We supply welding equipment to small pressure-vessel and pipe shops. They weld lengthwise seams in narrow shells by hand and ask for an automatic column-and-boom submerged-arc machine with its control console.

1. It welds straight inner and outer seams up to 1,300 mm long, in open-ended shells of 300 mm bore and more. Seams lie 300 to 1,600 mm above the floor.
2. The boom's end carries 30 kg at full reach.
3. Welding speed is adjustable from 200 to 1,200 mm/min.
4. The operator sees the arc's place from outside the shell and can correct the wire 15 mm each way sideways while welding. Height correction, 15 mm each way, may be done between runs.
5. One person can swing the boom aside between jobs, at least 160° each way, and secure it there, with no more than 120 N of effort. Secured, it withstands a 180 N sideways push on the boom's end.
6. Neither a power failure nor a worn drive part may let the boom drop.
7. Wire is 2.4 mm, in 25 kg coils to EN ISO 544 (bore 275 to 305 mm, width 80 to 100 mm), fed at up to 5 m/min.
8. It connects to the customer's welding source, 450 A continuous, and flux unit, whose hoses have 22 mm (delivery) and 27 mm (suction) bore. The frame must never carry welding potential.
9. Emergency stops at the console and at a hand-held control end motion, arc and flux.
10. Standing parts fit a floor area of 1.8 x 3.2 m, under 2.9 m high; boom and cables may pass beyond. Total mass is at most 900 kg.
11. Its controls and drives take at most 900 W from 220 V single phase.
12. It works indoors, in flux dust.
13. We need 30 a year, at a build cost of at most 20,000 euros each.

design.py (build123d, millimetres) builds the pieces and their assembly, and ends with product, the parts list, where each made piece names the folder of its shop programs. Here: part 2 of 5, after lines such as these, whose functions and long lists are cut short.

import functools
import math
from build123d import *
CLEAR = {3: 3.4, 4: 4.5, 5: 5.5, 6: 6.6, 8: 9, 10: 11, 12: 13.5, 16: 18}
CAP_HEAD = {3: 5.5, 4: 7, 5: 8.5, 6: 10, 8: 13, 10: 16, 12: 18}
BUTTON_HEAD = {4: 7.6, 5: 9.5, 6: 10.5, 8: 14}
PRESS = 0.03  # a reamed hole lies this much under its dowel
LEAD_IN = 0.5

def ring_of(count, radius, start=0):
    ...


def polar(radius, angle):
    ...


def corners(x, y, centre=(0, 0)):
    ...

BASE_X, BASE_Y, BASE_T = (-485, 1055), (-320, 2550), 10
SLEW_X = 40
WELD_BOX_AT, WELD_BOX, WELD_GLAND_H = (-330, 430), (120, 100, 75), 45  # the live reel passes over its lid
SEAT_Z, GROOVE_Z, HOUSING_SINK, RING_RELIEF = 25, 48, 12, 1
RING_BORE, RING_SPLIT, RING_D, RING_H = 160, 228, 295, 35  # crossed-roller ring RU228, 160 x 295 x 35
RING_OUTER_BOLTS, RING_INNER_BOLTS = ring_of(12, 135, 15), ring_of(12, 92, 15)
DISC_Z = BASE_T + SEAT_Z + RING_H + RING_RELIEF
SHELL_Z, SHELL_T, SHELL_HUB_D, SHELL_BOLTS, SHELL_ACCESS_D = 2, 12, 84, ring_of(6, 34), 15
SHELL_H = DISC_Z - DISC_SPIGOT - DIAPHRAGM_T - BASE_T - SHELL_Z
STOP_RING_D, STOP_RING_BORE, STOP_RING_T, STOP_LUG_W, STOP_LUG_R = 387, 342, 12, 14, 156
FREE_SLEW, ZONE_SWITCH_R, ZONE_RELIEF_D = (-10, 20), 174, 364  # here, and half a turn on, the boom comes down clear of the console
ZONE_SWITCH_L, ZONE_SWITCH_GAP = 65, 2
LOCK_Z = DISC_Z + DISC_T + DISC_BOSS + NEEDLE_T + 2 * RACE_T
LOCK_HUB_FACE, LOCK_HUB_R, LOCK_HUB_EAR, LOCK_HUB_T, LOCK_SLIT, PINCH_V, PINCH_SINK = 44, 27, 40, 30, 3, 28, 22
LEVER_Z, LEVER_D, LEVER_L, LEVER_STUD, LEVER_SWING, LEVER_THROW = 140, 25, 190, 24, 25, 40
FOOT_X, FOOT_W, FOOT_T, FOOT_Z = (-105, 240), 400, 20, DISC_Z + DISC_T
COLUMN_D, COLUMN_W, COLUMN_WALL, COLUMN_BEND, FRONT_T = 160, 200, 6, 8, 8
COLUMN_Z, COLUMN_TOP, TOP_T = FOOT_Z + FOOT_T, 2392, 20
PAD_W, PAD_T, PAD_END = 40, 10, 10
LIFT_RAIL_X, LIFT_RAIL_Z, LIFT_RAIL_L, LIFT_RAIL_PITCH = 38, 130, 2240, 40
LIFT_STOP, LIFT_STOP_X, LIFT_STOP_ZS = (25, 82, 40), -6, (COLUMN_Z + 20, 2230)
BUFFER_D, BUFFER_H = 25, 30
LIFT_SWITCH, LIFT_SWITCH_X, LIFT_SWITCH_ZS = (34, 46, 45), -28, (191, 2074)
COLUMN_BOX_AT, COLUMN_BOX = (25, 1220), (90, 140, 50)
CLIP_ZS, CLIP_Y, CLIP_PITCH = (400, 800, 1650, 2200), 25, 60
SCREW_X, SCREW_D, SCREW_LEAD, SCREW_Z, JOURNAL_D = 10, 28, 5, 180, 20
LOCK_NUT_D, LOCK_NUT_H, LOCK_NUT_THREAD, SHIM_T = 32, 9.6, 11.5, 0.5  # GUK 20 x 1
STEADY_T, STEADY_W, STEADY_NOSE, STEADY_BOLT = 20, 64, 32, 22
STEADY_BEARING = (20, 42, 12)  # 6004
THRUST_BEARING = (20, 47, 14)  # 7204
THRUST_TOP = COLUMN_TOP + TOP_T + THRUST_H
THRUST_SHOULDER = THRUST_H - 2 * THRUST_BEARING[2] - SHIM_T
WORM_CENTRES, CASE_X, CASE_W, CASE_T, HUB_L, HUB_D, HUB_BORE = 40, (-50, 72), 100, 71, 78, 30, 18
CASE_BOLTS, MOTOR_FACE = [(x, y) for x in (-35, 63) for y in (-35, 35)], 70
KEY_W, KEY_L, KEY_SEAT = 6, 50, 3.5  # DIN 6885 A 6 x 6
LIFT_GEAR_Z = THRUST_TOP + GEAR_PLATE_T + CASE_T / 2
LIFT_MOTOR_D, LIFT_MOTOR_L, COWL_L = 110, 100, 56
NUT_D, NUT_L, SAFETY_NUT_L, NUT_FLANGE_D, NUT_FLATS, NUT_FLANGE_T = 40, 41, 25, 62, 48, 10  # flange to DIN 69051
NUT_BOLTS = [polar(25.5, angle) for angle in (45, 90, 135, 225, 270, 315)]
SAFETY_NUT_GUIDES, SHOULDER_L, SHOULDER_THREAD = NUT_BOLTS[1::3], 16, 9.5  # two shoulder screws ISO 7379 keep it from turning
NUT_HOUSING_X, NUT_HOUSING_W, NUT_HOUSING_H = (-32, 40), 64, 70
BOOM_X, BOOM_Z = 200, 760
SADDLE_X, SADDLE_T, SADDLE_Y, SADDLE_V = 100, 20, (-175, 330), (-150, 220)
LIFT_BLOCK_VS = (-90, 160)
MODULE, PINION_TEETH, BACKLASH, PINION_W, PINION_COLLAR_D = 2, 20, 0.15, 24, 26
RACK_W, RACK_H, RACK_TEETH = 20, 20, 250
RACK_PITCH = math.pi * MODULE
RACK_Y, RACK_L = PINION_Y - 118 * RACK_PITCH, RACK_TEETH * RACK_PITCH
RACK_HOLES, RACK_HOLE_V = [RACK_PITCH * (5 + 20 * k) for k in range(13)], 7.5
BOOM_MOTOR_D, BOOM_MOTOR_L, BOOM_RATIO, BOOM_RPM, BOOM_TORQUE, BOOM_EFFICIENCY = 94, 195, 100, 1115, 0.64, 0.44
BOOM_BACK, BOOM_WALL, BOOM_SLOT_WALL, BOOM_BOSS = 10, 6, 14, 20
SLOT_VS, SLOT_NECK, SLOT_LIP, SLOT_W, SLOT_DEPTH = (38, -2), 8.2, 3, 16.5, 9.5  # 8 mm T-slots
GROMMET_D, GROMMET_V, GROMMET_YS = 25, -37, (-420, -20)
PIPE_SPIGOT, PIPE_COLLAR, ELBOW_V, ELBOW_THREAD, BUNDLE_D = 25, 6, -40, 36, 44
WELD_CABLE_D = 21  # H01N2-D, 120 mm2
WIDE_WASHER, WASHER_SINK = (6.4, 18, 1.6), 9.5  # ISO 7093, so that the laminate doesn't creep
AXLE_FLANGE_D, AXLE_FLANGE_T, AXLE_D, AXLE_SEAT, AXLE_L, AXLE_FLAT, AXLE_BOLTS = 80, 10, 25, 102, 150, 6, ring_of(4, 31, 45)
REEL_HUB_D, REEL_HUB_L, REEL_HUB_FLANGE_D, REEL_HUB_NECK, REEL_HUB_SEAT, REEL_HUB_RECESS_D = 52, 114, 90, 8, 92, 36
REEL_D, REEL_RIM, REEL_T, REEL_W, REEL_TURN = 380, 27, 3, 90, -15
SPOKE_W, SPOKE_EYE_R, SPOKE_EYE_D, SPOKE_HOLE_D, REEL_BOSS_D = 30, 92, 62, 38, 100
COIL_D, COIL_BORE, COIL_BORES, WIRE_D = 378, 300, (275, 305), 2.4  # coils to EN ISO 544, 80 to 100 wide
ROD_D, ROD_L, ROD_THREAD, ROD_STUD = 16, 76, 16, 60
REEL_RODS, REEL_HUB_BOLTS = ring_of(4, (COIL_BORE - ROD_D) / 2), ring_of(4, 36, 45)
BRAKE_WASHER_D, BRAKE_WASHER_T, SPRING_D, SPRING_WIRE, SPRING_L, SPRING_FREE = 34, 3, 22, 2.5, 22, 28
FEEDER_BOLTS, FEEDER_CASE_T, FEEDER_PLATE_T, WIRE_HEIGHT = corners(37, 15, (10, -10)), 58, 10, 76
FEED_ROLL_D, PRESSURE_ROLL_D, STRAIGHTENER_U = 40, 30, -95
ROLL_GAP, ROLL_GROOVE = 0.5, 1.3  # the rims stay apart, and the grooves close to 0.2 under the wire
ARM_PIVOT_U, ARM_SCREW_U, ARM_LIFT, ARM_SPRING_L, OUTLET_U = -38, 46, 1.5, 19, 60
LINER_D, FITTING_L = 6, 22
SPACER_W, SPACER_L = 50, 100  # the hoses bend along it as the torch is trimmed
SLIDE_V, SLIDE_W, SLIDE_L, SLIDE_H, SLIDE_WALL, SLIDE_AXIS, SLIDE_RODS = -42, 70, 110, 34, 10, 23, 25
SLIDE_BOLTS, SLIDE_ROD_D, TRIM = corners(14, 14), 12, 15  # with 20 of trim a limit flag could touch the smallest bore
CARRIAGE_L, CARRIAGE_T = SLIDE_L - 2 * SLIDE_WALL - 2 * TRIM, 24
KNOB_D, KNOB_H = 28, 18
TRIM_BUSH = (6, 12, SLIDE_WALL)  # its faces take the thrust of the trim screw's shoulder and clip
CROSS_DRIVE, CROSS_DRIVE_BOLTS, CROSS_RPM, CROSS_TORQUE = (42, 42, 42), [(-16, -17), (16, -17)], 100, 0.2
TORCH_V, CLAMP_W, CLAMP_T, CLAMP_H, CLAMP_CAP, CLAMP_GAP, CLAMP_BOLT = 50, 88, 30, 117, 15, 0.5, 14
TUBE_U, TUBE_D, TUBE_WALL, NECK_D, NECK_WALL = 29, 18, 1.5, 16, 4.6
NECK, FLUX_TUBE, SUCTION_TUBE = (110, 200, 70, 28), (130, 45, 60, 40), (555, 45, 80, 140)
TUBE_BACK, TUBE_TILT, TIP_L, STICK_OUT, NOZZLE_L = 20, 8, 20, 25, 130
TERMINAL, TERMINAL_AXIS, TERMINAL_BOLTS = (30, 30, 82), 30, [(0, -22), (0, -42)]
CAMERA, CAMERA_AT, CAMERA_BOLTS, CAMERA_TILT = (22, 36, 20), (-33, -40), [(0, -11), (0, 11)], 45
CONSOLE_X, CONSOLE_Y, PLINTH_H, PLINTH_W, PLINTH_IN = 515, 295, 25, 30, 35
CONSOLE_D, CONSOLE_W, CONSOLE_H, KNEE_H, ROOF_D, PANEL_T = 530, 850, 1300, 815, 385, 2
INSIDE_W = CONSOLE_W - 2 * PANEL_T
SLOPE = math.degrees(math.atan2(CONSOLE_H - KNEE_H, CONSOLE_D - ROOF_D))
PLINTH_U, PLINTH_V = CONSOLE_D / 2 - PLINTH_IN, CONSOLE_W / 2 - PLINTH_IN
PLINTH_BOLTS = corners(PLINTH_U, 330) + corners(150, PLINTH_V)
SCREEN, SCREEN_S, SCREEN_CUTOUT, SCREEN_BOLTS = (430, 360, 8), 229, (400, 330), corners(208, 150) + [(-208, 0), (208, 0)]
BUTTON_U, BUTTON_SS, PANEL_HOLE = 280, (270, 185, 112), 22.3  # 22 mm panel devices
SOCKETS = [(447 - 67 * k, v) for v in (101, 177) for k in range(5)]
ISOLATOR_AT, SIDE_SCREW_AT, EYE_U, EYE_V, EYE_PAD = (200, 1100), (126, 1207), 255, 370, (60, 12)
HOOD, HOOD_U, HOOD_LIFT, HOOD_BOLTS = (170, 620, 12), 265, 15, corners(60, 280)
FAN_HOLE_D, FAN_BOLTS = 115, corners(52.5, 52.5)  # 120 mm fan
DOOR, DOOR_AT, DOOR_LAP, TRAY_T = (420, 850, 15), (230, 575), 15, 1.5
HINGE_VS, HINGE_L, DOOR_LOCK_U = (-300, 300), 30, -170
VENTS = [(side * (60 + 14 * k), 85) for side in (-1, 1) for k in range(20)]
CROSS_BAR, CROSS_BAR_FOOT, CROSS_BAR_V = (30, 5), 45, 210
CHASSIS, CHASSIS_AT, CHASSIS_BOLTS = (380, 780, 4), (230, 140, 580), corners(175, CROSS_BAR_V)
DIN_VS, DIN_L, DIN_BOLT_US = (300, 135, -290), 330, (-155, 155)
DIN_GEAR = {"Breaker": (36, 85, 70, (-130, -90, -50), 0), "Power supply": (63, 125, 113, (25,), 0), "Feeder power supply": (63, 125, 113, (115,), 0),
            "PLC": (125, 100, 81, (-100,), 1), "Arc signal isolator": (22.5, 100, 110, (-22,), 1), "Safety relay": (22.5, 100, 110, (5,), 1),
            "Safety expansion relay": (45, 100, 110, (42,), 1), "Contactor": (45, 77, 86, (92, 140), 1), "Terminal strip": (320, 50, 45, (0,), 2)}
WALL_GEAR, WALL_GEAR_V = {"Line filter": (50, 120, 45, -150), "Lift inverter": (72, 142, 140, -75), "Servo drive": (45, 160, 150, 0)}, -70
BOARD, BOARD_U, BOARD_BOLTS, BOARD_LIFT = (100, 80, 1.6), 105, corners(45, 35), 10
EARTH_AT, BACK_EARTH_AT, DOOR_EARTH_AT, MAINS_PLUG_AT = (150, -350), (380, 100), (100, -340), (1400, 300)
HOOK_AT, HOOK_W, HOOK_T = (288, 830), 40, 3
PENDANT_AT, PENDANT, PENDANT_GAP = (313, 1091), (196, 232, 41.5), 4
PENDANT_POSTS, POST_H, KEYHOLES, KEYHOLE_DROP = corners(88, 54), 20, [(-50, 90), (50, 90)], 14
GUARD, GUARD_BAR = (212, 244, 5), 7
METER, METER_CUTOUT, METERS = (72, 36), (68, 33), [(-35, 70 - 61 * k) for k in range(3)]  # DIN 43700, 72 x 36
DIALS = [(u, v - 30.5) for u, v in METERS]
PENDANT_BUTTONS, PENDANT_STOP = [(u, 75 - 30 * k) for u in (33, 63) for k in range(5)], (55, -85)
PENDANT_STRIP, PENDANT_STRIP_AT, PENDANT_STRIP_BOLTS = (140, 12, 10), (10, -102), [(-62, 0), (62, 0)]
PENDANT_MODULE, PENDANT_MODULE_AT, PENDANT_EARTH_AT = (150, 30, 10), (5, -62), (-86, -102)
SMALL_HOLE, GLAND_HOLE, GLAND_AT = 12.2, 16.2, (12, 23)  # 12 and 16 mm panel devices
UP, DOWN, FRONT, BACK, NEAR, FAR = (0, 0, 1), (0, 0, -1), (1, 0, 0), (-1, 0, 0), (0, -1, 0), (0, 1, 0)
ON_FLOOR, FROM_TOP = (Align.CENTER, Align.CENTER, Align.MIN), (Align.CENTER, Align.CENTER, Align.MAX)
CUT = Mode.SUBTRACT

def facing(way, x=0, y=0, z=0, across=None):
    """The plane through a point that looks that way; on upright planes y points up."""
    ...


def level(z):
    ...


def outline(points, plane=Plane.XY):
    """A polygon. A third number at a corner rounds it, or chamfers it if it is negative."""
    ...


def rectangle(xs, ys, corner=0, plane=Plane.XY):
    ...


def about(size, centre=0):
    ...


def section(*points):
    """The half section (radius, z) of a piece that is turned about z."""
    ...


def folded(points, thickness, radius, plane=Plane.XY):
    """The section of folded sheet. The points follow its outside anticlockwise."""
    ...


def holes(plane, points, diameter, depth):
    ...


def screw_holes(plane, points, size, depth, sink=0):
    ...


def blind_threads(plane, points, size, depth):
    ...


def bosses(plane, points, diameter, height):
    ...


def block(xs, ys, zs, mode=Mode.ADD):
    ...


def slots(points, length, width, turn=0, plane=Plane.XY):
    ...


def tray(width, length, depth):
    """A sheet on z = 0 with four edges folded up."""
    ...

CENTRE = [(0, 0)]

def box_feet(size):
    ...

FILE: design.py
def make_reel_flange():
    """In the slots the rods are set out against the coil's bore."""
    near, far = [(bore - ROD_D) / 2 for bore in COIL_BORES]
    with BuildPart() as flange:
        Cylinder(REEL_D / 2, REEL_T, align=ON_FLOOR)
        with BuildSketch() as windows:
            Circle(REEL_D / 2 - REEL_RIM)
            Circle(REEL_BOSS_D / 2, mode=CUT)
            for turn in (0, 90):
                Rectangle(REEL_D, SPOKE_W, rotation=turn, mode=CUT)
            with PolarLocations(SPOKE_EYE_R, 4):
                Circle(SPOKE_EYE_D / 2, mode=CUT)
            fillet(windows.vertices(), 4)
        extrude(amount=REEL_T, mode=CUT)
        face = level(REEL_T)
        holes(face, CENTRE, REEL_HUB_D + 0.2, REEL_T)
        holes(face, ring_of(4, SPOKE_EYE_R), SPOKE_HOLE_D, REEL_T)
        with BuildSketch(), PolarLocations((near + far) / 2, 4):
            SlotCenterToCenter(far - near, CLEAR[8])
        extrude(amount=REEL_T, mode=CUT)
        screw_holes(face, REEL_HUB_BOLTS, 5, REEL_T)
    return flange.part


def make_reel_rod():
    """It is shorter than the narrowest coil, so that the wing nuts draw the flange against the wire."""
    with BuildPart() as rod:
        revolve(section((0, 0), (ROD_D / 2, 0, -LEAD_IN), (ROD_D / 2, ROD_L, -1), (0, ROD_L)))
        for end in (level(ROD_L), facing(DOWN)):
            blind_threads(end, CENTRE, 8, ROD_THREAD)
    return rod.part


def make_brake_washer():
    """The flat keeps it from turning, so that the reel can't undo the knob."""
    with BuildPart() as washer:
        with BuildSketch():
            Circle(BRAKE_WASHER_D / 2)
            Circle(8.2, mode=CUT)
            with Locations((AXLE_FLAT + 0.2, 0)):
                Rectangle(4, 14, align=(Align.MIN, Align.CENTER))
        extrude(amount=BRAKE_WASHER_T)
    return washer.part


def make_brake_spring():
    with BuildPart() as spring:
        Cylinder(SPRING_D / 2, SPRING_L, align=ON_FLOOR)
        holes(level(SPRING_L), CENTRE, SPRING_D - 2 * SPRING_WIRE, SPRING_L)
    return spring.part


# Head: the two trim slides are alike, and travel along their y

SLIDE_ROD_PLACES = [(-SLIDE_RODS, 0), (SLIDE_RODS, 0)]


def make_head_spacer():
    with BuildPart() as spacer:
        block(about(SPACER_W), about(SPACER_W), (0, SPACER_L))
        for end in (level(SPACER_L), facing(DOWN)):
            blind_threads(end, SLIDE_BOLTS, 5, 13)
    return spacer.part


def make_slide_base():
    with BuildPart() as base:
        block(about(SLIDE_W), about(SLIDE_L), (0, SLIDE_H))
        block(about(SLIDE_W), about(SLIDE_L - 2 * SLIDE_WALL), (SLIDE_WALL, SLIDE_H), CUT)
        screw_holes(level(SLIDE_WALL), SLIDE_BOLTS, 5, SLIDE_WALL, sink=5.5)
        for way, journal in ((FAR, 8.2), (NEAR, TRIM_BUSH[1] - PRESS)):
            wall = facing(way, 0, way[1] * SLIDE_L / 2, SLIDE_AXIS)
            holes(wall, SLIDE_ROD_PLACES, SLIDE_ROD_D - PRESS, SLIDE_WALL)
            holes(wall, CENTRE, journal, SLIDE_WALL)
        blind_threads(facing(FAR, 0, SLIDE_L / 2, SLIDE_AXIS), CROSS_DRIVE_BOLTS, 4, 10)
    return base.part


def make_slide_carriage():
    with BuildPart() as carriage:
        block(about(SLIDE_W), about(CARRIAGE_L), about(CARRIAGE_T))
        end = facing(FAR, y=CARRIAGE_L / 2)
        holes(end, SLIDE_ROD_PLACES, SLIDE_ROD_D + 0.03, CARRIAGE_L)
        holes(end, CENTRE, 8, CARRIAGE_L)
        blind_threads(level(CARRIAGE_T / 2), SLIDE_BOLTS, 5, 10)
    return carriage.part


TRIM_SCREW_L = SLIDE_L - SLIDE_WALL + KNOB_H - 2


def make_trim_screw():
    journal, groove = (TRIM_BUSH[0] - 0.05) / 2, -SLIDE_WALL - 0.1
    with BuildPart() as screw:
        revolve(section((0, groove - 3), (journal, groove - 3, -LEAD_IN), (journal, groove - 0.8), (2.5, groove - 0.8), (2.5, groove), (journal, groove),  # DIN 6799 5
                        (journal, 0), (4, 0, -0.4), (4, TRIM_SCREW_L, -LEAD_IN), (0, TRIM_SCREW_L)))
        block((3, 4), about(8), (TRIM_SCREW_L - 12, TRIM_SCREW_L), CUT)
    return screw.part


def make_trim_knob():
    with BuildPart() as knob:
        revolve(section((4.015, 0), (KNOB_D / 2, 0, -1), (KNOB_D / 2, KNOB_H, -1), (4.015, KNOB_H)))
        holes(facing(FRONT, KNOB_D / 2, 0, KNOB_H / 2), CENTRE, 4, KNOB_D / 2)
    return knob.part


def clamp_half(low, high):
    extrude(rectangle(about(CLAMP_W), (low, high)), CLAMP_T)
    holes(level(CLAMP_T), CENTRE, NECK_D + 1, CLAMP_T)
    holes(level(CLAMP_T), [(-TUBE_U, 0), (TUBE_U, 0)], TUBE_D, CLAMP_T)


CLAMP_BOLTS = [(-CLAMP_BOLT, 0), (CLAMP_BOLT, 0)]
CLAMP_FOOT_BOLTS = [(u, SLIDE_V - TORCH_V + v) for u, v in SLIDE_BOLTS]
CAMERA_FOOT_BOLTS, CLAMP_SINK = [(CAMERA_AT[0] + u, CAMERA_AT[1] + v) for u, v in CAMERA_BOLTS], 13


def make_torch_clamp():
    """The torch is bolted to it by its terminal, and the hot neck passes clear; the cap grips the two tubes alone."""
    # Glass-fabric grade, good for 180 C
    with BuildPart() as clamp:
        clamp_half(-CLAMP_H, -CLAMP_GAP / 2)
        screw_holes(level(CLAMP_T), CLAMP_FOOT_BOLTS, 5, CLAMP_T)
        holes(level(CLAMP_T), CLAMP_FOOT_BOLTS, WIDE_WASHER[1] - 2, WASHER_SINK)
        screw_holes(level(CLAMP_T), TERMINAL_BOLTS, 6, CLAMP_T)
        holes(level(CLAMP_SINK), TERMINAL_BOLTS, 15, CLAMP_SINK)
        screw_holes(level(CLAMP_T), CAMERA_FOOT_BOLTS, 4, CLAMP_T)
        holes(level(CLAMP_SINK), CAMERA_FOOT_BOLTS, 8, CLAMP_SINK)
        blind_threads(facing(FAR, 0, -CLAMP_GAP / 2, CLAMP_T / 2), CLAMP_BOLTS, 5, 17)
    return clamp.part


def make_torch_clamp_cap():
    with BuildPart() as cap:
        clamp_half(CLAMP_GAP / 2, CLAMP_CAP)
        screw_holes(facing(FAR, 0, CLAMP_CAP, CLAMP_T / 2), CLAMP_BOLTS, 5, CLAMP_CAP)
    return cap.part


def tube_end(straight, radius, angle, tail):
    """The mouth of a tube that starts along +y and bends down."""
    heading = Vector(0, *polar(1, -angle))
    return Plane(Vector(0, straight, -radius) + Vector(0, *polar(radius, 90 - angle)) + heading * tail, FRONT, heading)


def bent_tube(diameter, wall, straight, radius, angle, tail):
    with BuildLine(Plane.YZ) as path:
        Line((0, 0), (straight, 0))
        bend = JernArc((straight, 0), (1, 0), radius, -angle)
        PolarLine(bend @ 1, tail, -angle)
    with BuildSketch(Plane.XZ) as ring:
        Circle(diameter / 2)
        Circle(diameter / 2 - wall, mode=CUT)
    sweep(ring.sketch, path.wire())


def make_torch_neck():
    with BuildPart() as neck:
        bent_tube(NECK_D, NECK_WALL, *NECK)
        for end in (facing(NEAR), tube_end(*NECK)):
            holes(end, CENTRE, 8, 12)
    return neck.part


def make_flux_tube():
    with BuildPart() as tube:
        bent_tube(TUBE_D, TUBE_WALL, *FLUX_TUBE)
    return tube.part


def make_suction_tube():
    with BuildPart() as tube:
        bent_tube(TUBE_D, TUBE_WALL, *SUCTION_TUBE)
    return tube.part


def make_torch_terminal():
    width, length, height = TERMINAL
    with BuildPart() as terminal:
        block(about(width), (0, length), (TERMINAL_AXIS - height, TERMINAL_AXIS))
        holes(facing(FAR, y=length), CENTRE, NECK_D + 0.03, length)
        chamfer(terminal.faces().sort_by(Axis.Y)[-1].inner_wires()[0].edges(), LEAD_IN)
        blind_threads(level(TERMINAL_AXIS), [(0, length / 2)], 10, 14)
        blind_threads(facing(NEAR), TERMINAL_BOLTS, 6, 14)
    return terminal.part


# Console: x from its back, y from its middle, z from its floor

CONSOLE_SIDE = [(CONSOLE_D, 0), (CONSOLE_D, KNEE_H), (ROOF_D, CONSOLE_H), (0, CONSOLE_H)]
DESK = Plane((CONSOLE_D, 0, KNEE_H), FAR, (math.sin(math.radians(SLOPE)), 0, math.cos(math.radians(SLOPE))))
EYES, EYE_PAD_Z = [(EYE_U, -EYE_V), (EYE_U, EYE_V)], -PANEL_T - EYE_PAD[1]
PENDANT_STUDS = [(PENDANT_AT[0] + u, PENDANT_AT[1] + v) for u, v in KEYHOLES]


def make_plinth_bar():
    with BuildPart() as bar:
        block(about(PLINTH_W), about(2 * PLINTH_V + PLINTH_W), (0, PLINTH_H))
        screw_holes(level(PLINTH_H), [(0, y) for x, y in PLINTH_BOLTS if x == PLINTH_U], 8, PLINTH_H)
    return bar.part


def make_plinth_tie():
    with BuildPart() as bar:
        block(about(2 * PLINTH_U - PLINTH_W - 2), about(PLINTH_W), (0, PLINTH_H))
        screw_holes(level(PLINTH_H), [(x, 0) for x, y in PLINTH_BOLTS if y == PLINTH_V], 8, PLINTH_H)
    return bar.part


def make_console_front():
    with BuildPart() as front:
        extrude(folded(CONSOLE_SIDE, PANEL_T, PANEL_T, Plane.XZ), INSIDE_W / 2, both=True)
        extrude(rectangle(about(SCREEN_CUTOUT[0]), about(SCREEN_CUTOUT[1], SCREEN_S), 3, DESK), -PANEL_T, mode=CUT)
        screw_holes(DESK, [(u, SCREEN_S + v) for u, v in SCREEN_BOLTS], 4, PANEL_T)
        holes(DESK, [(BUTTON_U, s) for s in BUTTON_SS], PANEL_HOLE, PANEL_T)
        roof = level(CONSOLE_H)
        screw_holes(roof, EYES, 12, PANEL_T)
        holes(roof, [(HOOD_U, 0)], FAN_HOLE_D, PANEL_T)
        screw_holes(roof, [(HOOD_U + x, y) for x, y in FAN_BOLTS + HOOD_BOLTS], 4, PANEL_T)
    return front.part


def console_side():
    first, *bends, last = CONSOLE_SIDE
    extrude(outline([(0, 0), first, *[(*p, 2 * PANEL_T) for p in bends], last]), PANEL_T)


def make_socket_side():
    with BuildPart() as side:
        console_side()
        holes(level(PANEL_T), SOCKETS, PANEL_HOLE, PANEL_T)
        screw_holes(level(PANEL_T), PENDANT_STUDS, 6, PANEL_T)
        screw_holes(level(PANEL_T), [SIDE_SCREW_AT], 5, PANEL_T)
    return side.part


def make_isolator_side():
    """It holds the door, which opens wherever the boom stands."""
    with BuildPart() as side:
        console_side()
        holes(level(PANEL_T), [ISOLATOR_AT], PANEL_HOLE, PANEL_T)
        extrude(rectangle(*[about(size - 2 * DOOR_LAP, middle) for size, middle in zip(DOOR, DOOR_AT)], 10), PANEL_T, mode=CUT)
    return side.part


def make_console_back():
    with BuildPart() as back:
        extrude(rectangle(about(INSIDE_W), (0, CONSOLE_H - PANEL_T)), PANEL_T)
        extrude(slots(VENTS, 70, 5, 90), PANEL_T, mode=CUT)
        screw_holes(level(PANEL_T), [BACK_EARTH_AT], 5, PANEL_T)
    return back.part


def make_console_floor():
    with BuildPart() as floor:
        extrude(rectangle(about(CONSOLE_D - 2 * PANEL_T), about(INSIDE_W)), PANEL_T)
        screw_holes(level(PANEL_T), PLINTH_BOLTS, 8, PANEL_T)
    return floor.part


def make_cross_bar():
    """Its folded feet spread the weight of the gear over the thin panels."""
    (width, thickness), (front, back) = CROSS_BAR, about(CONSOLE_D - 2 * PANEL_T, CHASSIS_AT[0] - CONSOLE_D / 2)
    with BuildPart() as bar:
        extrude(folded([(front, CROSS_BAR_FOOT), (front, 0), (back, 0), (back, CROSS_BAR_FOOT)], thickness, thickness, Plane.XZ), width / 2, both=True)
        holes(level(thickness), [(u, 0) for u, v in CHASSIS_BOLTS if v > 0], 6, thickness)
    return bar.part


def make_eye_pad():
    """With a gusset it takes the console's weight into the side wall."""
    width, thickness = EYE_PAD
    with BuildPart() as pad:
        extrude(rectangle(about(width), (-width / 2, INSIDE_W / 2 - EYE_V), 3), thickness)
        holes(level(thickness), CENTRE, 12, thickness)
    return pad.part


def make_cable_hook():
    with BuildPart() as hook:
        extrude(folded([(0, 50), (0, 0), (42, 0), (42, 24)], HOOK_T, HOOK_T), HOOK_W / 2, both=True)
    return hook.part


def make_door():
    with BuildPart() as door:
        tray(*DOOR)
        holes(level(TRAY_T), [(DOOR_LOCK_U, 0)], PANEL_HOLE, TRAY_T)
        screw_holes(level(TRAY_T), [DOOR_EARTH_AT], 5, TRAY_T)
    return door.part


def make_fan_hood():
    with BuildPart() as hood:
        tray(*HOOD)
        screw_holes(level(TRAY_T), HOOD_BOLTS, 4, TRAY_T)
    return hood.part


def gear_feet(height):
    return [(0, -height / 2 - 7), (0, height / 2 + 7)]


DIN_BOLTS = [(u, v) for u in DIN_BOLT_US for v in DIN_VS]
WALL_GEAR_BOLTS = [(along + u, WALL_GEAR_V + v) for _, height, _, along in WALL_GEAR.values() for u, v in gear_feet(height)]
BOARD_PILLARS = [(BOARD_U + u, WALL_GEAR_V + v) for u, v in BOARD_BOLTS]


def make_mounting_plate():
    width, height, thickness = CHASSIS
    with BuildPart() as plate:
        extrude(rectangle(about(width), about(height), 5), thickness)
        face = level(thickness)
        screw_holes(face, CHASSIS_BOLTS, 6, thickness)
        screw_holes(face, [EARTH_AT], 5, thickness)
        holes(face, DIN_BOLTS + WALL_GEAR_BOLTS, 4, thickness)
        holes(face, BOARD_PILLARS, 3, thickness)
    return plate.part


def make_feeder_board():
    with BuildPart() as board:
        extrude(rectangle(about(BOARD[0]), about(BOARD[1])), BOARD[2])
        holes(level(BOARD[2]), BOARD_BOLTS, 3.2, BOARD[2])
    return board.part


# Pendant

def make_pendant_stud():
    neck = PENDANT_GAP + TRAY_T + 0.5
    with BuildPart() as stud:
        revolve(section((0, -12), (3, -12, -0.7), (3, -2), (2.3, -2), (2.3, 0), (7, 0), (7, PENDANT_GAP), (3, PENDANT_GAP), (3, neck), (5.5, neck),
                        (5.5, neck + 2.5, -LEAD_IN), (0, neck + 2.5)))
    return stud.part


def make_pendant_case():
    with BuildPart() as case:
        tray(*PENDANT)
        screw_holes(level(TRAY_T), PENDANT_POSTS + [(x + u, y + v) for x, y in (PENDANT_STRIP_AT, PENDANT_MODULE_AT) for u, v in PENDANT_STRIP_BOLTS], 4, TRAY_T)
        screw_holes(level(TRAY_T), [PENDANT_EARTH_AT], 5, TRAY_T)
        holes(level(TRAY_T), [(u, v - KEYHOLE_DROP) for u, v in KEYHOLES], 12.5, TRAY_T)
        extrude(slots([(u, v + 3 - KEYHOLE_DROP / 2) for u, v in KEYHOLES], KEYHOLE_DROP, 6.4, 90), TRAY_T, mode=CUT)
        holes(facing(NEAR, y=-PENDANT[1] / 2), [GLAND_AT], GLAND_HOLE, TRAY_T)
    return case.part


def make_pendant_face():
    with BuildPart() as face:
        extrude(rectangle(about(PENDANT[0]), about(PENDANT[1]), 3), PANEL_T)
        for u, v in METERS:
            extrude(rectangle(about(METER_CUTOUT[0], u), about(METER_CUTOUT[1], v)), PANEL_T, mode=CUT)
        holes(level(PANEL_T), DIALS + PENDANT_BUTTONS, SMALL_HOLE, PANEL_T)
        holes(level(PANEL_T), [PENDANT_STOP], GLAND_HOLE, PANEL_T)
        screw_holes(level(PANEL_T), PENDANT_POSTS, 4, PANEL_T)
    return face.part


def make_pendant_guard():
    width, height, thickness = GUARD
    with BuildPart() as guard:
        extrude(rectangle(about(width), about(height), 14), thickness)
        extrude(rectangle(about(width - 2 * GUARD_BAR), about(height - 2 * GUARD_BAR), 14 - GUARD_BAR), thickness, mode=CUT)
        extrude(slots([(u + math.copysign(5, u), v) for u, v in PENDANT_POSTS], 24, 14), thickness)
        screw_holes(level(thickness), PENDANT_POSTS, 4, thickness)
    return guard.part


# Standard parts; the label is the catalogue name

def standard(part, name):
    part.label = name
    return part


def hexagon(flats, plane=Plane.XY):
    with BuildSketch(plane) as sketch:
        RegularPolygon(flats / 2, 6, major_radius=False)
    return sketch.sketch


@functools.cache
def cap_screw(size, length):
    with BuildPart() as screw:
        revolve(section((0, -length), (size / 2, -length, -0.1 * size), (size / 2, 0), (CAP_HEAD[size] / 2, 0), (CAP_HEAD[size] / 2, size, -0.1 * size), (0, size)))
        extrude(hexagon({3: 2.5, 4: 3, 5: 4, 6: 5, 8: 6, 10: 8, 12: 10}[size], level(size)), -0.55 * size, mode=CUT)
    return standard(screw.part, f"ISO4762 M{size}x{length}")


@functools.cache
def button_screw(size, length):
    head, high = BUTTON_HEAD[size] / 2, 0.55 * size
    with BuildPart() as screw:
        revolve(section((0, -length), (size / 2, -length, -0.1 * size), (size / 2, 0), (head, 0), (head, 0.15 * high), (0.9 * head, 0.4 * high), (0.42 * head, high), (0, high)))
        extrude(hexagon({4: 2.5, 5: 3, 6: 4, 8: 5}[size], level(high)), -0.6 * high, mode=CUT)
    return standard(screw.part, f"ISO7380 M{size}x{length}")


def shoulder_screw():
    with BuildPart() as screw:
        add(stepped((10, 0, 4.5), (6, -SHOULDER_L, 0), (5, -SHOULDER_L - SHOULDER_THREAD, -SHOULDER_L)))
        extrude(hexagon(3, level(4.5)), -2.5, mode=CUT)
    return screw.part


def set_screw():
    with BuildPart() as screw:
        revolve(section((0, -10), (2, -10, -0.45), (2, 0), (0, 0)))
        extrude(hexagon(2), -3, mode=CUT)
    return standard(screw.part, "ISO4026 M4x10")


def threaded_rod(size, length):
    return standard(stepped((size, -length, 0)), f"ROD M{size}x{length}")


def hex_nut(size):
    flats, height = {5: (8, 4.7), 6: (10, 5.2)}[size]
    with BuildPart() as nut:
        extrude(hexagon(flats), height)
        holes(level(height), CENTRE, size, height)
    return standard(nut.part, f"ISO4032 M{size}")


def wing_nut():
    with BuildPart() as nut:
        Cone(8, 6.4, 10.4, align=ON_FLOOR)
        for side in (-1, 1):
            extrude(outline([(side * 5, 3.7), (side * 7.4, 3.7), (side * 20, 18.4), (side * 13.6, 20.8), (side * 5, 10.4)], Plane.XZ), 1.6, both=True)
        holes(level(10.4), CENTRE, 8, 10.4)
    return standard(nut.part, "DIN315 M8")


def dowel(diameter, length):
    with BuildPart() as pin:
        revolve(section((0, 0), (diameter / 2, 0, -0.1 * diameter), (diameter / 2, length, -0.1 * diameter), (0, length)))
    return standard(pin.part, f"ISO2338 {diameter}x{length}")


def ring(bore, outside, height, name=""):
    with BuildPart() as part:
        Cylinder(outside / 2, height, align=ON_FLOOR)
        holes(level(height), CENTRE, bore, height)
    return standard(part.part, name)


def open_clip(bore, outside, height, mouth, name=""):
    with BuildPart() as clip:
        add(ring(bore, outside, height))
        block((0, outside), about(mouth), (0, height), CUT)
    return standard(clip.part, name)


def stepped(*steps, bore=0):
    """A round bought part from (diameter, from z, to z)."""
    with BuildPart() as part:
        for diameter, low, high in steps:
            bosses(level(low), CENTRE, diameter, high - low)
        if bore:
            low, high = min(s[1] for s in steps), max(s[2] for s in steps)
            holes(level(high), CENTRE, bore, high - low)
    return part.part


def pillar(size, length, stud=0):
    with BuildPart() as part:
        extrude(hexagon(CAP_HEAD[size]), length)
        holes(level(length), CENTRE, size, length - (2 if stud else 0))
        if stud:
            bosses(level(-stud), CENTRE, size, stud)
    return part.part


# Bought motion parts. Rolling elements, ball tracks, worm teeth and windings are left plain

def slewing_ring(outer):
    split, race = RING_SPLIT / 2, RING_H / 2
    with BuildPart() as part:
        if outer:
            revolve(section((split + 0.5, 0), (RING_D / 2, 0, -1), (RING_D / 2, RING_H, -1), (split + 0.5, RING_H), (split + 0.5, race + 7), (split + 7.5, race), (split + 0.5, race - 7)))
            screw_holes(level(RING_H), RING_OUTER_BOLTS, 10, RING_H, sink=11)
        else:
            revolve(section((RING_BORE / 2, 0, -1), (split, 0), (split, race - 7.4), (split + 7.4, race), (split, race + 7.4), (split, RING_H), (RING_BORE / 2, RING_H, -1)))
            holes(level(RING_H), RING_INNER_BOLTS, 10, RING_H)
    return part.part


def steady_bearing(outer):
    bore, outside, height = STEADY_BEARING
    split, edge = (bore + outside) / 4 + 0.05 * outer, (outside if outer else bore) / 2
    with BuildPart() as part:
        revolve(section((edge, 0, -LEAD_IN), (split, 0), (split, height / 2 - 3), (split + 3, height / 2), (split, height / 2 + 3), (split, height), (edge, height, -LEAD_IN)))
    return part.part


def shaft_nut():
    with BuildPart() as nut:
        add(stepped((LOCK_NUT_D, 0, 6.6), (LOCK_NUT_D - 4, 6.6, LOCK_NUT_H), bore=JOURNAL_D))
        with PolarLocations(LOCK_NUT_D / 2, 4):
            Box(4, 4, LOCK_NUT_H, align=ON_FLOOR, mode=CUT)
    return nut.part


def rail_section(width, height, play=0):
    half = [(width / 2 + play, 0), (width / 2 + play, 0.3 * height), (0.36 * width + play, 0.45 * height), (0.36 * width + play, 0.6 * height),
            (width / 2 + play, 0.75 * height), (width / 2 + play, 0.9 * height + play), (0.4 * width + play, height + play)]
    return half + [(-u, v) for u, v in half[::-1]]


def profile_rail(size, length, places):
    width, height, screw, sink, depth = size
    with BuildPart() as rail:
        extrude(outline(rail_section(width, height), Plane.XZ), -length)
        holes(level(height), [(0, v) for v in places], CLEAR[screw] + 0.3, height)
        holes(level(height), [(0, v) for v in places], sink, depth)
    return rail.part


def rail_block(rail, size):
    width, height, gap, length, steel, across, along = size
    with BuildPart() as part:
        block(about(width), about(steel), (gap, height))
        block(about(width - 2), about(length), (gap, height - 1))
        extrude(outline(rail_section(*rail[:2], 0.03), Plane.XZ), length, both=True, mode=CUT)
        holes(level(height), corners(across / 2, along / 2), rail[2], rail[2] + 2)
    return part.part


SCREW_SHOULDER = COLUMN_TOP + TOP_T + THRUST_SHOULDER - SCREW_Z
LOCK_NUT_Z = THRUST_TOP - SHIM_T - SCREW_Z
STEADY_Z = (STEADY_T - STEADY_BEARING[2]) / 2


def lead_screw():
    """Its ends come machined: a journal with M6 below; a journal, M20 x 1 with an undercut and a keyed stub above."""
    journal, nut, stub = JOURNAL_D / 2, LOCK_NUT_Z + LOCK_NUT_THREAD, LIFT_GEAR_Z - SCREW_Z + CASE_T / 2
    undercut = [(journal, LOCK_NUT_Z - 1), (journal - 0.8, LOCK_NUT_Z - 1), (journal - 0.8, LOCK_NUT_Z + 1), (journal, LOCK_NUT_Z + 1)]
    with BuildPart() as screw:
        revolve(section((0, STEADY_Z + 0.5), (journal, STEADY_Z + 0.5, -1), (journal, STEADY_T - STEADY_Z),
                        (SCREW_D / 2, STEADY_T - STEADY_Z), (SCREW_D / 2, SCREW_SHOULDER), (journal, SCREW_SHOULDER), *undercut, (journal, nut, -LEAD_IN), (HUB_BORE / 2 - 0.01, nut),
                        (HUB_BORE / 2 - 0.01, stub, -1), (0, stub)))
        extrude(slots(CENTRE, KEY_L, KEY_W, 90, facing(FRONT, HUB_BORE / 2 - KEY_SEAT, 0, LIFT_GEAR_Z - SCREW_Z)), KEY_W, mode=CUT)
        holes(facing(DOWN, z=STEADY_Z), CENTRE, 6, 16)
    return screw.part


def screw_nut(length, play):
    with BuildPart() as nut:
        Cylinder(NUT_FLANGE_D / 2, NUT_FLANGE_T, align=ON_FLOOR)
        Box(NUT_FLATS, NUT_FLANGE_D, NUT_FLANGE_T, align=ON_FLOOR, mode=Mode.INTERSECT)
        Cylinder(NUT_D / 2, length, align=FROM_TOP)
        holes(level(NUT_FLANGE_T), CENTRE, SCREW_D + play, length + NUT_FLANGE_T)
        screw_holes(level(NUT_FLANGE_T), NUT_BOLTS, 6, NUT_FLANGE_T)
    return nut.part


def shaft_key():
    with BuildPart() as key:
        extrude(slots(CENTRE, KEY_L, KEY_W, 90, facing(FRONT, HUB_BORE / 2 - KEY_SEAT)), KEY_W)
    return key.part


def worm_axis(y):
    return facing(FAR, WORM_CENTRES, y)


def gearbox_case():
    low, high = about(CASE_T)
    with BuildPart() as case:
        extrude(rectangle(CASE_X, about(CASE_W), 6, level(low)), CASE_T)
        for z in (-22, -8, 8, 22):  # cooling ribs
            block((CASE_X[0], CASE_X[0] + 6), about(CASE_W), about(8, z), CUT)
            block((CASE_X[0], 15), (-CASE_W / 2, 6 - CASE_W / 2), about(8, z), CUT)
            block((CASE_X[0], 15), (CASE_W / 2 - 6, CASE_W / 2), about(8, z), CUT)
        bosses(worm_axis(-CASE_W / 2 - 4), CENTRE, 44, CASE_W + 16)
        bosses(worm_axis(MOTOR_FACE - 8), CENTRE, 90, 8)
        holes(level(high), CENTRE, HUB_D + 0.06, CASE_T)
        holes(level(13), CENTRE, 68, 26)
        holes(worm_axis(MOTOR_FACE), CENTRE, 15.06, MOTOR_FACE + 46)
        holes(worm_axis(24), CENTRE, 22, 48)
        screw_holes(level(high), CASE_BOLTS, 6, CASE_T)
    return case.part


def worm_wheel():
    with BuildPart() as wheel:
        add(stepped((HUB_D, *about(HUB_L)), (62, -9, 9), (44, -12.9, 12.9), bore=HUB_BORE))
        block((0, HUB_BORE / 2 + 2.8), about(KEY_W), about(HUB_L), CUT)
    return wheel.part


def motor_rotor(length, tail):
    """With its worm, about z from the motor's face."""
    return stepped((15, -MOTOR_FACE - 45.9, length + tail), (17.4, -MOTOR_FACE - 20, -MOTOR_FACE + 20), (56, 25, length - 25))


def motor_frame(diameter, length):
    bosses(level(0), CENTRE, 90, 12)
    bosses(level(12), CENTRE, diameter, length - 12)
    holes(level(length), CENTRE, 15.06, length)
    holes(level(length - 15), CENTRE, 56.8, length - 30)


def lift_stator():
    with BuildPart() as stator:
        motor_frame(LIFT_MOTOR_D - 14, LIFT_MOTOR_L)
        with Locations(level(16)), PolarLocations(LIFT_MOTOR_D / 2 - 5, 24):
            Box(10, 3, LIFT_MOTOR_L - 20, align=ON_FLOOR)
        extrude(rectangle(about(66), about(66, 60), 6, facing(FRONT, 44)), 42)  # terminal box
    return stator.part


def motor_cowl():
    outer = LIFT_MOTOR_D / 2
    with BuildPart() as cowl:
        revolve(section((outer - 7, 0), (outer, 0), (outer, COWL_L, 14), (0, COWL_L), (0, COWL_L - 1.5), (outer - 1.5, COWL_L - 1.5, 12.5), (outer - 1.5, 1.5), (outer - 7, 1.5)))
        holes(level(COWL_L), ring_of(12, 34) + ring_of(6, 18), 9, 2)
    return cowl.part

def boom_stator():
    with BuildPart() as stator:
        motor_frame(BOOM_MOTOR_D, BOOM_MOTOR_L - 35)
        for z, length in ((45, 70), (BOOM_MOTOR_L - 65, 56)):  # power and encoder boxes
            extrude(rectangle(about(50), about(length, z), 5, facing(FRONT, 36)), 46)
    return stator.part


def encoder_cap():
    with BuildPart() as cap:
        revolve(section((BOOM_MOTOR_D / 2 - 2, 0), (BOOM_MOTOR_D / 2, 0), (BOOM_MOTOR_D / 2, 35, 3), (0, 35), (0, 33), (BOOM_MOTOR_D / 2 - 2, 33)))
    return cap.part


def rack():
    flank = math.tan(math.radians(20))
    root, tip = RACK_PITCH / 4 - 1.25 * MODULE * flank, RACK_PITCH / 4 + MODULE * flank
    floor = RACK_H - 2.25 * MODULE
    teeth = [(RACK_PITCH * k + u, v) for k in range(RACK_TEETH) for u, v in ((root, floor), (tip, RACK_H), (RACK_PITCH - tip, RACK_H), (RACK_PITCH - root, floor))]
    with BuildPart() as part:
        extrude(outline([(RACK_L, floor), (RACK_L, 0), (0, 0), (0, floor), *teeth]), RACK_W)
        screw_holes(facing(DOWN), [(u, -RACK_HOLE_V) for u in RACK_HOLES], 5, RACK_W, sink=5.5)
    return part.part


def buffer():
    return stepped((6, -10, 0), (BUFFER_D, 0, BUFFER_H))


def ball_knob():
    with BuildPart() as knob:
        with Locations((0, 0, 17)):
            Sphere(20)
        split(bisect_by=Plane.XY)
        holes(facing(DOWN), CENTRE, 10, 20)
    return knob.part


def star_knob():
    """The outer flange passes over it, so that a new coil leaves the brake as it was set."""
    with BuildPart() as knob:
        add(stepped((28, 0, 12), (50, 12, 26), bore=16))
        holes(level(26), ring_of(6, 29), 16, 14)
    return knob.part


def slot_nut():
    with BuildPart() as nut:
        block(about(22), about(SLOT_W - 0.5), (-6, 0))
        holes(level(0), CENTRE, 6, 6)
    return nut.part


# Wire feeder: z out from its insulator, the wire along x

WIRE_V = (FEED_ROLL_D + ROLL_GAP) / 2
PRESSURE_V, FEEDER_FACE = WIRE_V + (PRESSURE_ROLL_D + ROLL_GAP) / 2, FEEDER_CASE_T + FEEDER_PLATE_T
ARM_PIVOT, ARM_PAD, ARM_Z = (ARM_PIVOT_U, PRESSURE_V + 5), (WIRE_V + 6, WIRE_V + 16), FEEDER_FACE + 14.5
ARM_KNOB_V = ARM_PAD[1] + ARM_SPRING_L
STRAIGHTENER_BOLTS = [(-30, -12), (30, -12)]


def feeder_motor():
    with BuildPart() as motor:
        extrude(rectangle((-35, 55), about(70), 8), FEEDER_CASE_T)
        bosses(facing(NEAR, 24, -35, FEEDER_CASE_T / 2), CENTRE, 56, 112)
        holes(level(FEEDER_CASE_T), CENTRE, 10.06, FEEDER_CASE_T - 6)
        holes(level(38), CENTRE, 38, 16.1)
        screw_holes(level(FEEDER_CASE_T), FEEDER_BOLTS, 6, FEEDER_CASE_T)
    return motor.part


def tension_screw(v):
    return facing(FAR, ARM_SCREW_U, v, FEEDER_FACE + 10)


def feeder_head():
    face = FEEDER_FACE
    with BuildPart() as head:
        extrude(outline([(-40, -35, 5), (OUTLET_U, -35, 5), (OUTLET_U, 52, 5), (-50, 52, 5), (-50, 40), (STRAIGHTENER_U - 40, 40), (STRAIGHTENER_U - 40, 0), (-40, 0)], level(FEEDER_CASE_T)), FEEDER_PLATE_T)
        for span in ((-46, -26), (26, OUTLET_U)):  # wire guides
            block(span, about(12, WIRE_V), (face, face + 14))
        for diameter, low, high in ((14, face, ARM_Z - 0.1), (10, ARM_Z - 0.1, ARM_Z + 5.1), (14, ARM_Z + 5.1, ARM_Z + 7)):  # pivot of the arm
            bosses(level(low), [ARM_PIVOT], diameter, high - low)
        for diameter, low, high in ((6, ARM_PAD[0], ARM_PAD[1] + ARM_LIFT), (7.6, ARM_PAD[1] + ARM_LIFT, ARM_KNOB_V), (18, ARM_KNOB_V, ARM_KNOB_V + 20)):  # tension screw and knob
            bosses(tension_screw(low), CENTRE, diameter, high - low)
        outlet = facing(FRONT, OUTLET_U, WIRE_V, WIRE_HEIGHT)
        holes(outlet, CENTRE, 3, 110)
        holes(outlet, CENTRE, 8, 10)
        holes(level(face), CENTRE, 10.06, FEEDER_PLATE_T)
        screw_holes(level(face), FEEDER_BOLTS, 6, FEEDER_PLATE_T)
        holes(level(face), [(STRAIGHTENER_U + u, WIRE_V + v) for u, v in STRAIGHTENER_BOLTS], 5, FEEDER_PLATE_T)
    return head.part


def pressure_arm():
    with BuildPart() as arm:
        extrude(outline([(-47, PRESSURE_V - 5, 4), (ARM_SCREW_U - 8, ARM_PAD[0]), (ARM_SCREW_U - 8, PRESSURE_V + 6, 4), (-47, PRESSURE_V + 14, 4)], level(ARM_Z)), 5)
        block(about(16, ARM_SCREW_U), ARM_PAD, (FEEDER_FACE + 2, ARM_Z + 5))
        bosses(level(FEEDER_FACE + 0.5), [(0, PRESSURE_V)], 10, 14)
        bosses(level(FEEDER_FACE + 0.5), [(0, PRESSURE_V)], 14, 1.4)
        holes(level(ARM_Z + 5), [ARM_PIVOT], 10.06, 5)
        holes(tension_screw(ARM_PAD[1]), CENTRE, 6.6, 10)
    return arm.part


def liner_fitting():
    with BuildPart() as fitting:
        add(stepped((8, -9, 0), (10, 8, FITTING_L)))
        extrude(hexagon(11), 8)
        holes(level(FITTING_L), CENTRE, 3, FITTING_L + 9)
        holes(level(FITTING_L), CENTRE, LINER_D + 0.1, FITTING_L - 2)
    return fitting.part


def wire_roll(diameter, shaft):
    low, high = about(12, WIRE_HEIGHT)
    groove = [(diameter / 2, WIRE_HEIGHT - ROLL_GROOVE), (diameter / 2 - ROLL_GROOVE, WIRE_HEIGHT), (diameter / 2, WIRE_HEIGHT + ROLL_GROOVE)]
    inside = [(5, high), (5, high + 3), (0, high + 3), (0, 6.1), (5, 6.1), (5, 22), (18, 22), (18, 37.9), (5, 37.9), (5, low)] if shaft else [(5.03, high), (5.03, low)]
    with BuildPart() as roll:
        revolve(section((diameter / 2, low), *groove, (diameter / 2, high), *inside))
    return roll.part


def straightener():
    wire = WIRE_HEIGHT - FEEDER_FACE
    with BuildPart() as part:
        extrude(rectangle(about(80), about(40), 3), 16)
        bosses(level(16), [(-15, 9), (0, -9), (15, 9)], 14, 3)
        holes(facing(FRONT, 40, 0, wire), CENTRE, 3, 80)
        screw_holes(level(16), STRAIGHTENER_BOLTS, 5, 16)
    return part.part


LUG_END, LUG_AXIS = -58, 13


def cable_lug():
    with BuildPart() as lug:
        extrude(rectangle(about(28), (-28, 14), 3), 4)
        bosses(facing(NEAR, 0, -26, LUG_AXIS), CENTRE, 2 * LUG_AXIS - 1, -26 - LUG_END)
        holes(facing(NEAR, 0, LUG_END, LUG_AXIS), CENTRE, WELD_CABLE_D + 0.2, 26)
        holes(level(4), CENTRE, 10.5, 4)
    return lug.part


# Bought parts of the head

def cross_drive_case():
    width, height, length = CROSS_DRIVE
    with BuildPart() as case:
        block(about(width), (-height / 2, SLIDE_H - SLIDE_AXIS), (0, 3))
        extrude(rectangle(about(width), about(height), 3, level(3)), length - 3)
        holes(level(20), CENTRE, 14.06, 20)
        holes(level(18), CENTRE, 18.06, 4)
        screw_holes(level(length), CROSS_DRIVE_BOLTS, 4, length)
    return case.part


def cross_drive_hub():
    with BuildPart() as hub:
        add(stepped((14, 0.5, 19.9), (18, 14.05, 17.95), bore=8.03))
        block(about(5), (3.02, 5), (5, 19.9))
    return hub.part


def flux_nozzle():
    """The carrier air leaves through the gauze of the wide chamber; the flux falls through the valve."""
    with BuildPart() as nozzle:
        revolve(section((TUBE_D / 2, -18), (13, -18), (13, 0), (22, 12), (22, 60), (13, 78), (13, 104), (10, NOZZLE_L), (8, NOZZLE_L), (8, 78), (20, 59), (20, 13),
                        (TUBE_D / 2 - TUBE_WALL, 0), (TUBE_D / 2, 0)))
        block((-42, -11), about(22), (80, 102))  # valve coil
        for z in (20, 30, 40):
            holes(facing(NEAR, 0, -22, z), [(u, 0) for u in (-8, 0, 8)], 5, 8)
    return nozzle.part


def seam_camera():
    width, height, depth = CAMERA
    lens = Plane((0, 0, depth / 2), FRONT, (0, *polar(1, 90 + CAMERA_TILT)))
    with BuildPart() as camera:
        extrude(rectangle(about(width), about(height), 2), depth)
        bosses(lens, CENTRE, width - 1, 50)
        holes(lens.offset(50), CENTRE, width - 6, 2)
        holes(facing(DOWN), CAMERA_BOLTS, 4, 10)
    return camera.part


# Electrical parts

def bundle_connector():
    with BuildPart() as elbow:
        add(stepped((ELBOW_THREAD, -14, 0), (BUNDLE_D, 0, 26)))
        with Locations((0, 0, 26)):
            Sphere(BUNDLE_D / 2 + 1)
        bosses(facing(NEAR, z=26), CENTRE, BUNDLE_D, 36)
    return elbow.part


def block_switch(size, bolts, screw):
    with BuildPart() as switch:
        extrude(rectangle(about(size[0]), about(size[1]), 2), size[2])
        screw_holes(level(size[2]), bolts, screw, size[2], sink=6 if screw > 4 else 0)
    return switch.part


def junction_box(size, gland_height, glands, ports=()):
    """Glands: way, place along that wall, cable. Ports: threads for panel devices in the back wall."""
    width, height, depth = size
    with BuildPart() as box:
        extrude(rectangle(about(width), about(height), 5), depth)
        extrude(rectangle(about(width + 32), about(20), 3), 4)
        for way, along, cable in glands:
            wall = facing(way, way[0] * width / 2, way[1] * height / 2, gland_height)
            bosses(wall, [(along, 0)], cable + 8, 14)
            holes(wall.offset(14), [(along, 0)], cable + 0.4, 20)
        block(about(width - 6), about(height - 6), (3, depth - 3), CUT)
        block(about(width - 30), about(16), (3, 16))  # terminals
        screw_holes(level(4), box_feet(size), 5, 4)
        if ports:
            holes(facing(BACK, -width / 2, 0, gland_height), ports, 12, 3)
    return box.part


def cable_clip():
    with BuildPart() as clip:
        block(about(CLIP_PITCH + 14), about(14), (0, 3))
        block(about(46), about(14), (0, 21))
        block(about(40), about(14), (0, 18), CUT)
        screw_holes(level(3), [(u, 0) for u in about(CLIP_PITCH)], 5, 3)
    return clip.part


def grommet():
    return stepped((GROMMET_D + 6, 0, 2), (GROMMET_D, -BOOM_WALL, 0), (GROMMET_D + 3, -BOOM_WALL - 1.5, -BOOM_WALL), bore=GROMMET_D - 5)


def panel_device(thread, depth, *front):
    """Its threaded neck and its contacts lie behind the panel's face."""
    return stepped((thread, -12, 0), (thread - 2, -depth, -12), *front)


def sense_socket():
    with BuildPart() as socket:
        add(panel_device(12, 24, (14.5, 0, 2)))
        holes(level(2), CENTRE, 4, 20)
    return socket.part


def mains_inlet():
    with BuildPart() as inlet:
        add(panel_device(22, 22, (32, 0, 3), (24, 3, 13)))
        holes(level(13), CENTRE, 18, 9)
        bosses(level(4), ring_of(3, 5), 2.5, 7)
    return inlet.part


NINE_POLES, NINETEEN_POLES = (ring_of(8, 6) + CENTRE, 1.6), (ring_of(12, 7, 15) + ring_of(6, 3.6) + CENTRE, 1.2)


def panel_socket(contacts, pin):
    with BuildPart() as socket:
        add(panel_device(22, 22, (32, 0, 3), (24, 3, 13)))
        holes(level(13), CENTRE, 18, 2)
        holes(level(11), contacts, pin, 7)
    return socket.part


def cable_plug():
    with BuildPart() as plug:
        add(stepped((30, 0, 16), (23, 16, 34), (19, 34, 44)))
        holes(facing(DOWN), CENTRE, 24, 10)
    return plug.part


def main_isolator():
    with BuildPart() as switch:
        add(panel_device(22, 55))
        extrude(rectangle(about(64), about(64), 5), 6)
        bosses(level(6), CENTRE, 44, 8)
        block(about(10), about(48), (14, 28))
    return switch.part


def pendant_block(size):
    with BuildPart() as part:
        block(about(size[0]), about(size[1]), (0, size[2]))
        holes(facing(DOWN), PENDANT_STRIP_BOLTS, 4, 8)
    return part.part


def earth_lug():
    with BuildPart() as lug:
        extrude(slots([(0, -6)], 22, 10, 90), 1)
        holes(level(1), CENTRE, 5.3, 1)
        bosses(facing(NEAR, 0, -10, 3.5), CENTRE, 7, 10)
    return lug.part


def panel_meter():
    width, height = METER_CUTOUT[0] - 0.4, METER_CUTOUT[1] - 0.4
    with BuildPart() as meter:
        extrude(rectangle(about(METER[0]), about(METER[1]), 1.5), 3)
        block(about(width), about(height), (-25, 0))
        for side in (-1, 1):  # catches
            extrude(outline([(side * width / 2, -PANEL_T), (side * (width / 2 + 0.7), -PANEL_T), (side * width / 2, -PANEL_T - 5)], Plane.XZ), 6, both=True)
    return meter.part


def screen_case():
    width, height, thickness = SCREEN
    with BuildPart() as case:
        extrude(rectangle(about(width), about(height), 5), thickness)
        block(about(SCREEN_CUTOUT[0] - 4), about(SCREEN_CUTOUT[1] - 4), (-45, 0))
        block(about(376), about(301), (thickness - 2, thickness), CUT)
        holes(facing(DOWN), SCREEN_BOLTS, 4, 7)
    return case.part


def screen_glass():
    with BuildPart() as glass:
        block(about(376), about(301), (SCREEN[2] - 2, SCREEN[2] - 0.5))
    return glass.part


def cabinet_fan():
    with BuildPart() as fan:
        extrude(rectangle(about(120), about(120), 6), 38)
        holes(level(38), CENTRE, FAN_HOLE_D, 38)
        bosses(level(0), CENTRE, 48, 36)
        with Locations(level(16)), PolarLocations(40, 5):
            Box(38, 30, 1.5, rotation=(35, 0, 0))
        holes(level(38), FAN_BOLTS, 4, 38)
    return fan.part


def eye_bolt():
    with BuildPart() as eye:
        add(stepped((12, -20.5, 0), (30, 0, 8)))
        with Locations(facing(NEAR, z=26)):
            Torus(21, 6)
    return eye.part


def hinge_half(upper):
    with BuildPart() as half:
        Cylinder(6, HINGE_L, align=ON_FLOOR if upper else FROM_TOP)
        block((0, DOOR[2] / 2), about(5), (0, HINGE_L) if upper else (-HINGE_L, 0))
        holes(facing(DOWN), CENTRE, 7.1, 19) if upper else bosses(level(0), CENTRE, 7, 18)
    return half.part


LOCK_DEPTH = DOOR[2] + PANEL_T


def lock_insert():
    with BuildPart() as insert:
        add(stepped((16, -4, 3), (12, -LOCK_DEPTH, -4)))
        block(about(8), about(8), (-LOCK_DEPTH - 2.8, -LOCK_DEPTH))
        block(about(3), about(10), (0, 3), CUT)
        holes(facing(DOWN, z=-LOCK_DEPTH - 2.8), CENTRE, 5, 11)
    return insert.part


def lock_housing():
    with BuildPart() as housing:
        add(stepped((28, 0, 4), (22, 0.1 - LOCK_DEPTH, 0), bore=12.1))
        holes(level(4), CENTRE, 16.1, 8)
    return housing.part


def lock_cam():
    with BuildPart() as cam:
        extrude(slots([(0, 15)], 48, 18, 90), -3)
        block(about(8.1), about(8.1), (-3, 0), CUT)
    return cam.part


def din_rail():
    """EN 60715, 35 x 7.5."""
    half = [(13.5, 0), (13.5, 6.5), (17.5, 6.5), (17.5, 7.5), (12.5, 7.5), (12.5, 1)]
    with BuildPart() as rail:
        extrude(outline(half + [(-u, v) for u, v in half[::-1]], Plane.YZ), DIN_L / 2, both=True)
        screw_holes(level(1), [(u, 0) for u in DIN_BOLT_US], 4, 1)
    return rail.part


def din_device(name):
    width, height, depth = DIN_GEAR[name][:3]
    with BuildPart() as device:
        block(about(width), about(height), (4, 0.7 * depth))
        block(about(width), about(0.55 * height), (4, depth))
        block(about(width), about(35), (6.5, 7.5), CUT)
        block(about(width), about(33), (4, 6.5), CUT)
    return device.part


def wall_device(name):
    width, height, depth = WALL_GEAR[name][:3]
    with BuildPart() as device:
        extrude(rectangle(about(width), about(height), 3), depth)
        block(about(width), about(height + 28), (0, 3))
        screw_holes(level(3), gear_feet(height), 4, 3)
    return device.part


# Places

def at(x, y, z, way=UP, across=None):
    return facing(way, x, y, z, across).location


def on(place, points=CENTRE, z=0, flip=False):
    return [place * Location((x, y, z), (180 * flip, 0, 0)) for x, y in points]


def each(places, points=CENTRE, z=0, flip=False):
    return [spot for place in places for spot in on(place, points, z, flip)]


def headings(points, start, end):
    """Of a smooth curve through (body, x, y, z), unless a point names its own."""
    line, ways = [Vector(p[1:4]) for p in points], [Vector(start)]
    for a, b, c, point in zip(line, line[1:], line[2:], points[1:]):
        way = (b - a).normalized() + (c - b).normalized()
        lies_level = min(abs(b.Z - a.Z), abs(c.Z - b.Z)) < 3
        ways.append(Vector(point[4]) if point[4:] else Vector(way.X, way.Y, 0) if lies_level else way)
    return [way.normalized() for way in (*ways, Vector(end))]


def spot(place, x=0, y=0, z=0):
    return tuple(round(v, 2) for v in (place * Pos(x, y, z)).position)


COPIES, STANDARD, BODIES = {}, {}, {}


def fit(body, name, shape, *places):
    """Copies of a piece on a body; several bodies take equal shares of them."""
    spots = [p for group in places for p in (group if isinstance(group, list) else [group])]
    owners = body if isinstance(body, tuple) else (body,)
    for k, spot in enumerate(spots):
        COPIES.setdefault(name, []).append(spot)
        BODIES.setdefault(owners[k * len(owners) // len(spots)], []).append(f"{name}-{len(COPIES[name])}")
    if shape.label:
        STANDARD[name] = shape.label
    return [spot * shape for spot in spots]


HOUSING, DISC, FOOT = at(SLEW_X, 0, BASE_T), at(SLEW_X, 0, DISC_Z), at(SLEW_X, 0, FOOT_Z)
LOCK = at(SLEW_X, 0, LOCK_Z) * Rot(0, 0, 180 + LEVER_SWING - LEVER_THROW)
LOCK_HUB, SHELL = LOCK * Pos(0, 0, LEVER_Z - LOCK_Z), HOUSING * Pos(0, 0, SHELL_Z)
LEVER, DIAPHRAGM = LOCK_HUB * at(LOCK_HUB_FACE, 0, 0, FRONT), SHELL * Pos(0, 0, SHELL_H)
ZONE_SWITCH = HOUSING * Pos(0, ZONE_SWITCH_R, GROOVE_Z + STOP_RING_T + ZONE_SWITCH_GAP)
WELD_BOX_PLACE = at(*WELD_BOX_AT, BASE_T)
SENSE_WALL = at(-WELD_BOX[0] / 2, 0, WELD_GLAND_H, BACK)
PADS = [at(LIFT_RAIL_X, way[1] * COLUMN_W / 2, LIFT_RAIL_Z, way) for way in (NEAR, FAR)]
LIFT_RAILS = each(PADS, z=PAD_T)
LIFT_BLOCKS = each(LIFT_RAILS, [(0, BOOM_Z + v - LIFT_RAIL_Z) for v in LIFT_BLOCK_VS])
LIFT_STOPS = [at(LIFT_STOP_X, COLUMN_W / 2, LIFT_STOP_ZS[0]), at(LIFT_STOP_X, -COLUMN_W / 2, LIFT_STOP_ZS[1], DOWN)]
LIFT_SWITCHES = [at(LIFT_SWITCH_X, -COLUMN_W / 2, z, NEAR) for z in LIFT_SWITCH_ZS]
COLUMN_BOX_PLACE = at(-COLUMN_D / 2, *COLUMN_BOX_AT, BACK)
CLIPS = [at(-COLUMN_D / 2, CLIP_Y, z, BACK) for z in CLIP_ZS]
SCREW, THRUST, GEAR_PLATE = at(SCREW_X, 0, SCREW_Z), at(SCREW_X, 0, COLUMN_TOP + TOP_T), at(SCREW_X, 0, THRUST_TOP)
THRUST_BEARINGS = [at(SCREW_X, 0, THRUST_TOP - SHIM_T - k * THRUST_BEARING[2]) for k in (2, 1)]
LIFT_GEAR = at(SCREW_X, 0, LIFT_GEAR_Z)
LIFT_MOTOR = LIFT_GEAR * at(WORM_CENTRES, MOTOR_FACE, 0, FAR)
NUTS = [at(SCREW_X, 0, BOOM_Z + way[2] * NUT_HOUSING_H / 2, way) for way in (UP, DOWN)]
SADDLE, NUT_FACE = at(SADDLE_X, 0, BOOM_Z, FRONT), at(SCREW_X + NUT_HOUSING_X[1], 0, BOOM_Z, FRONT)
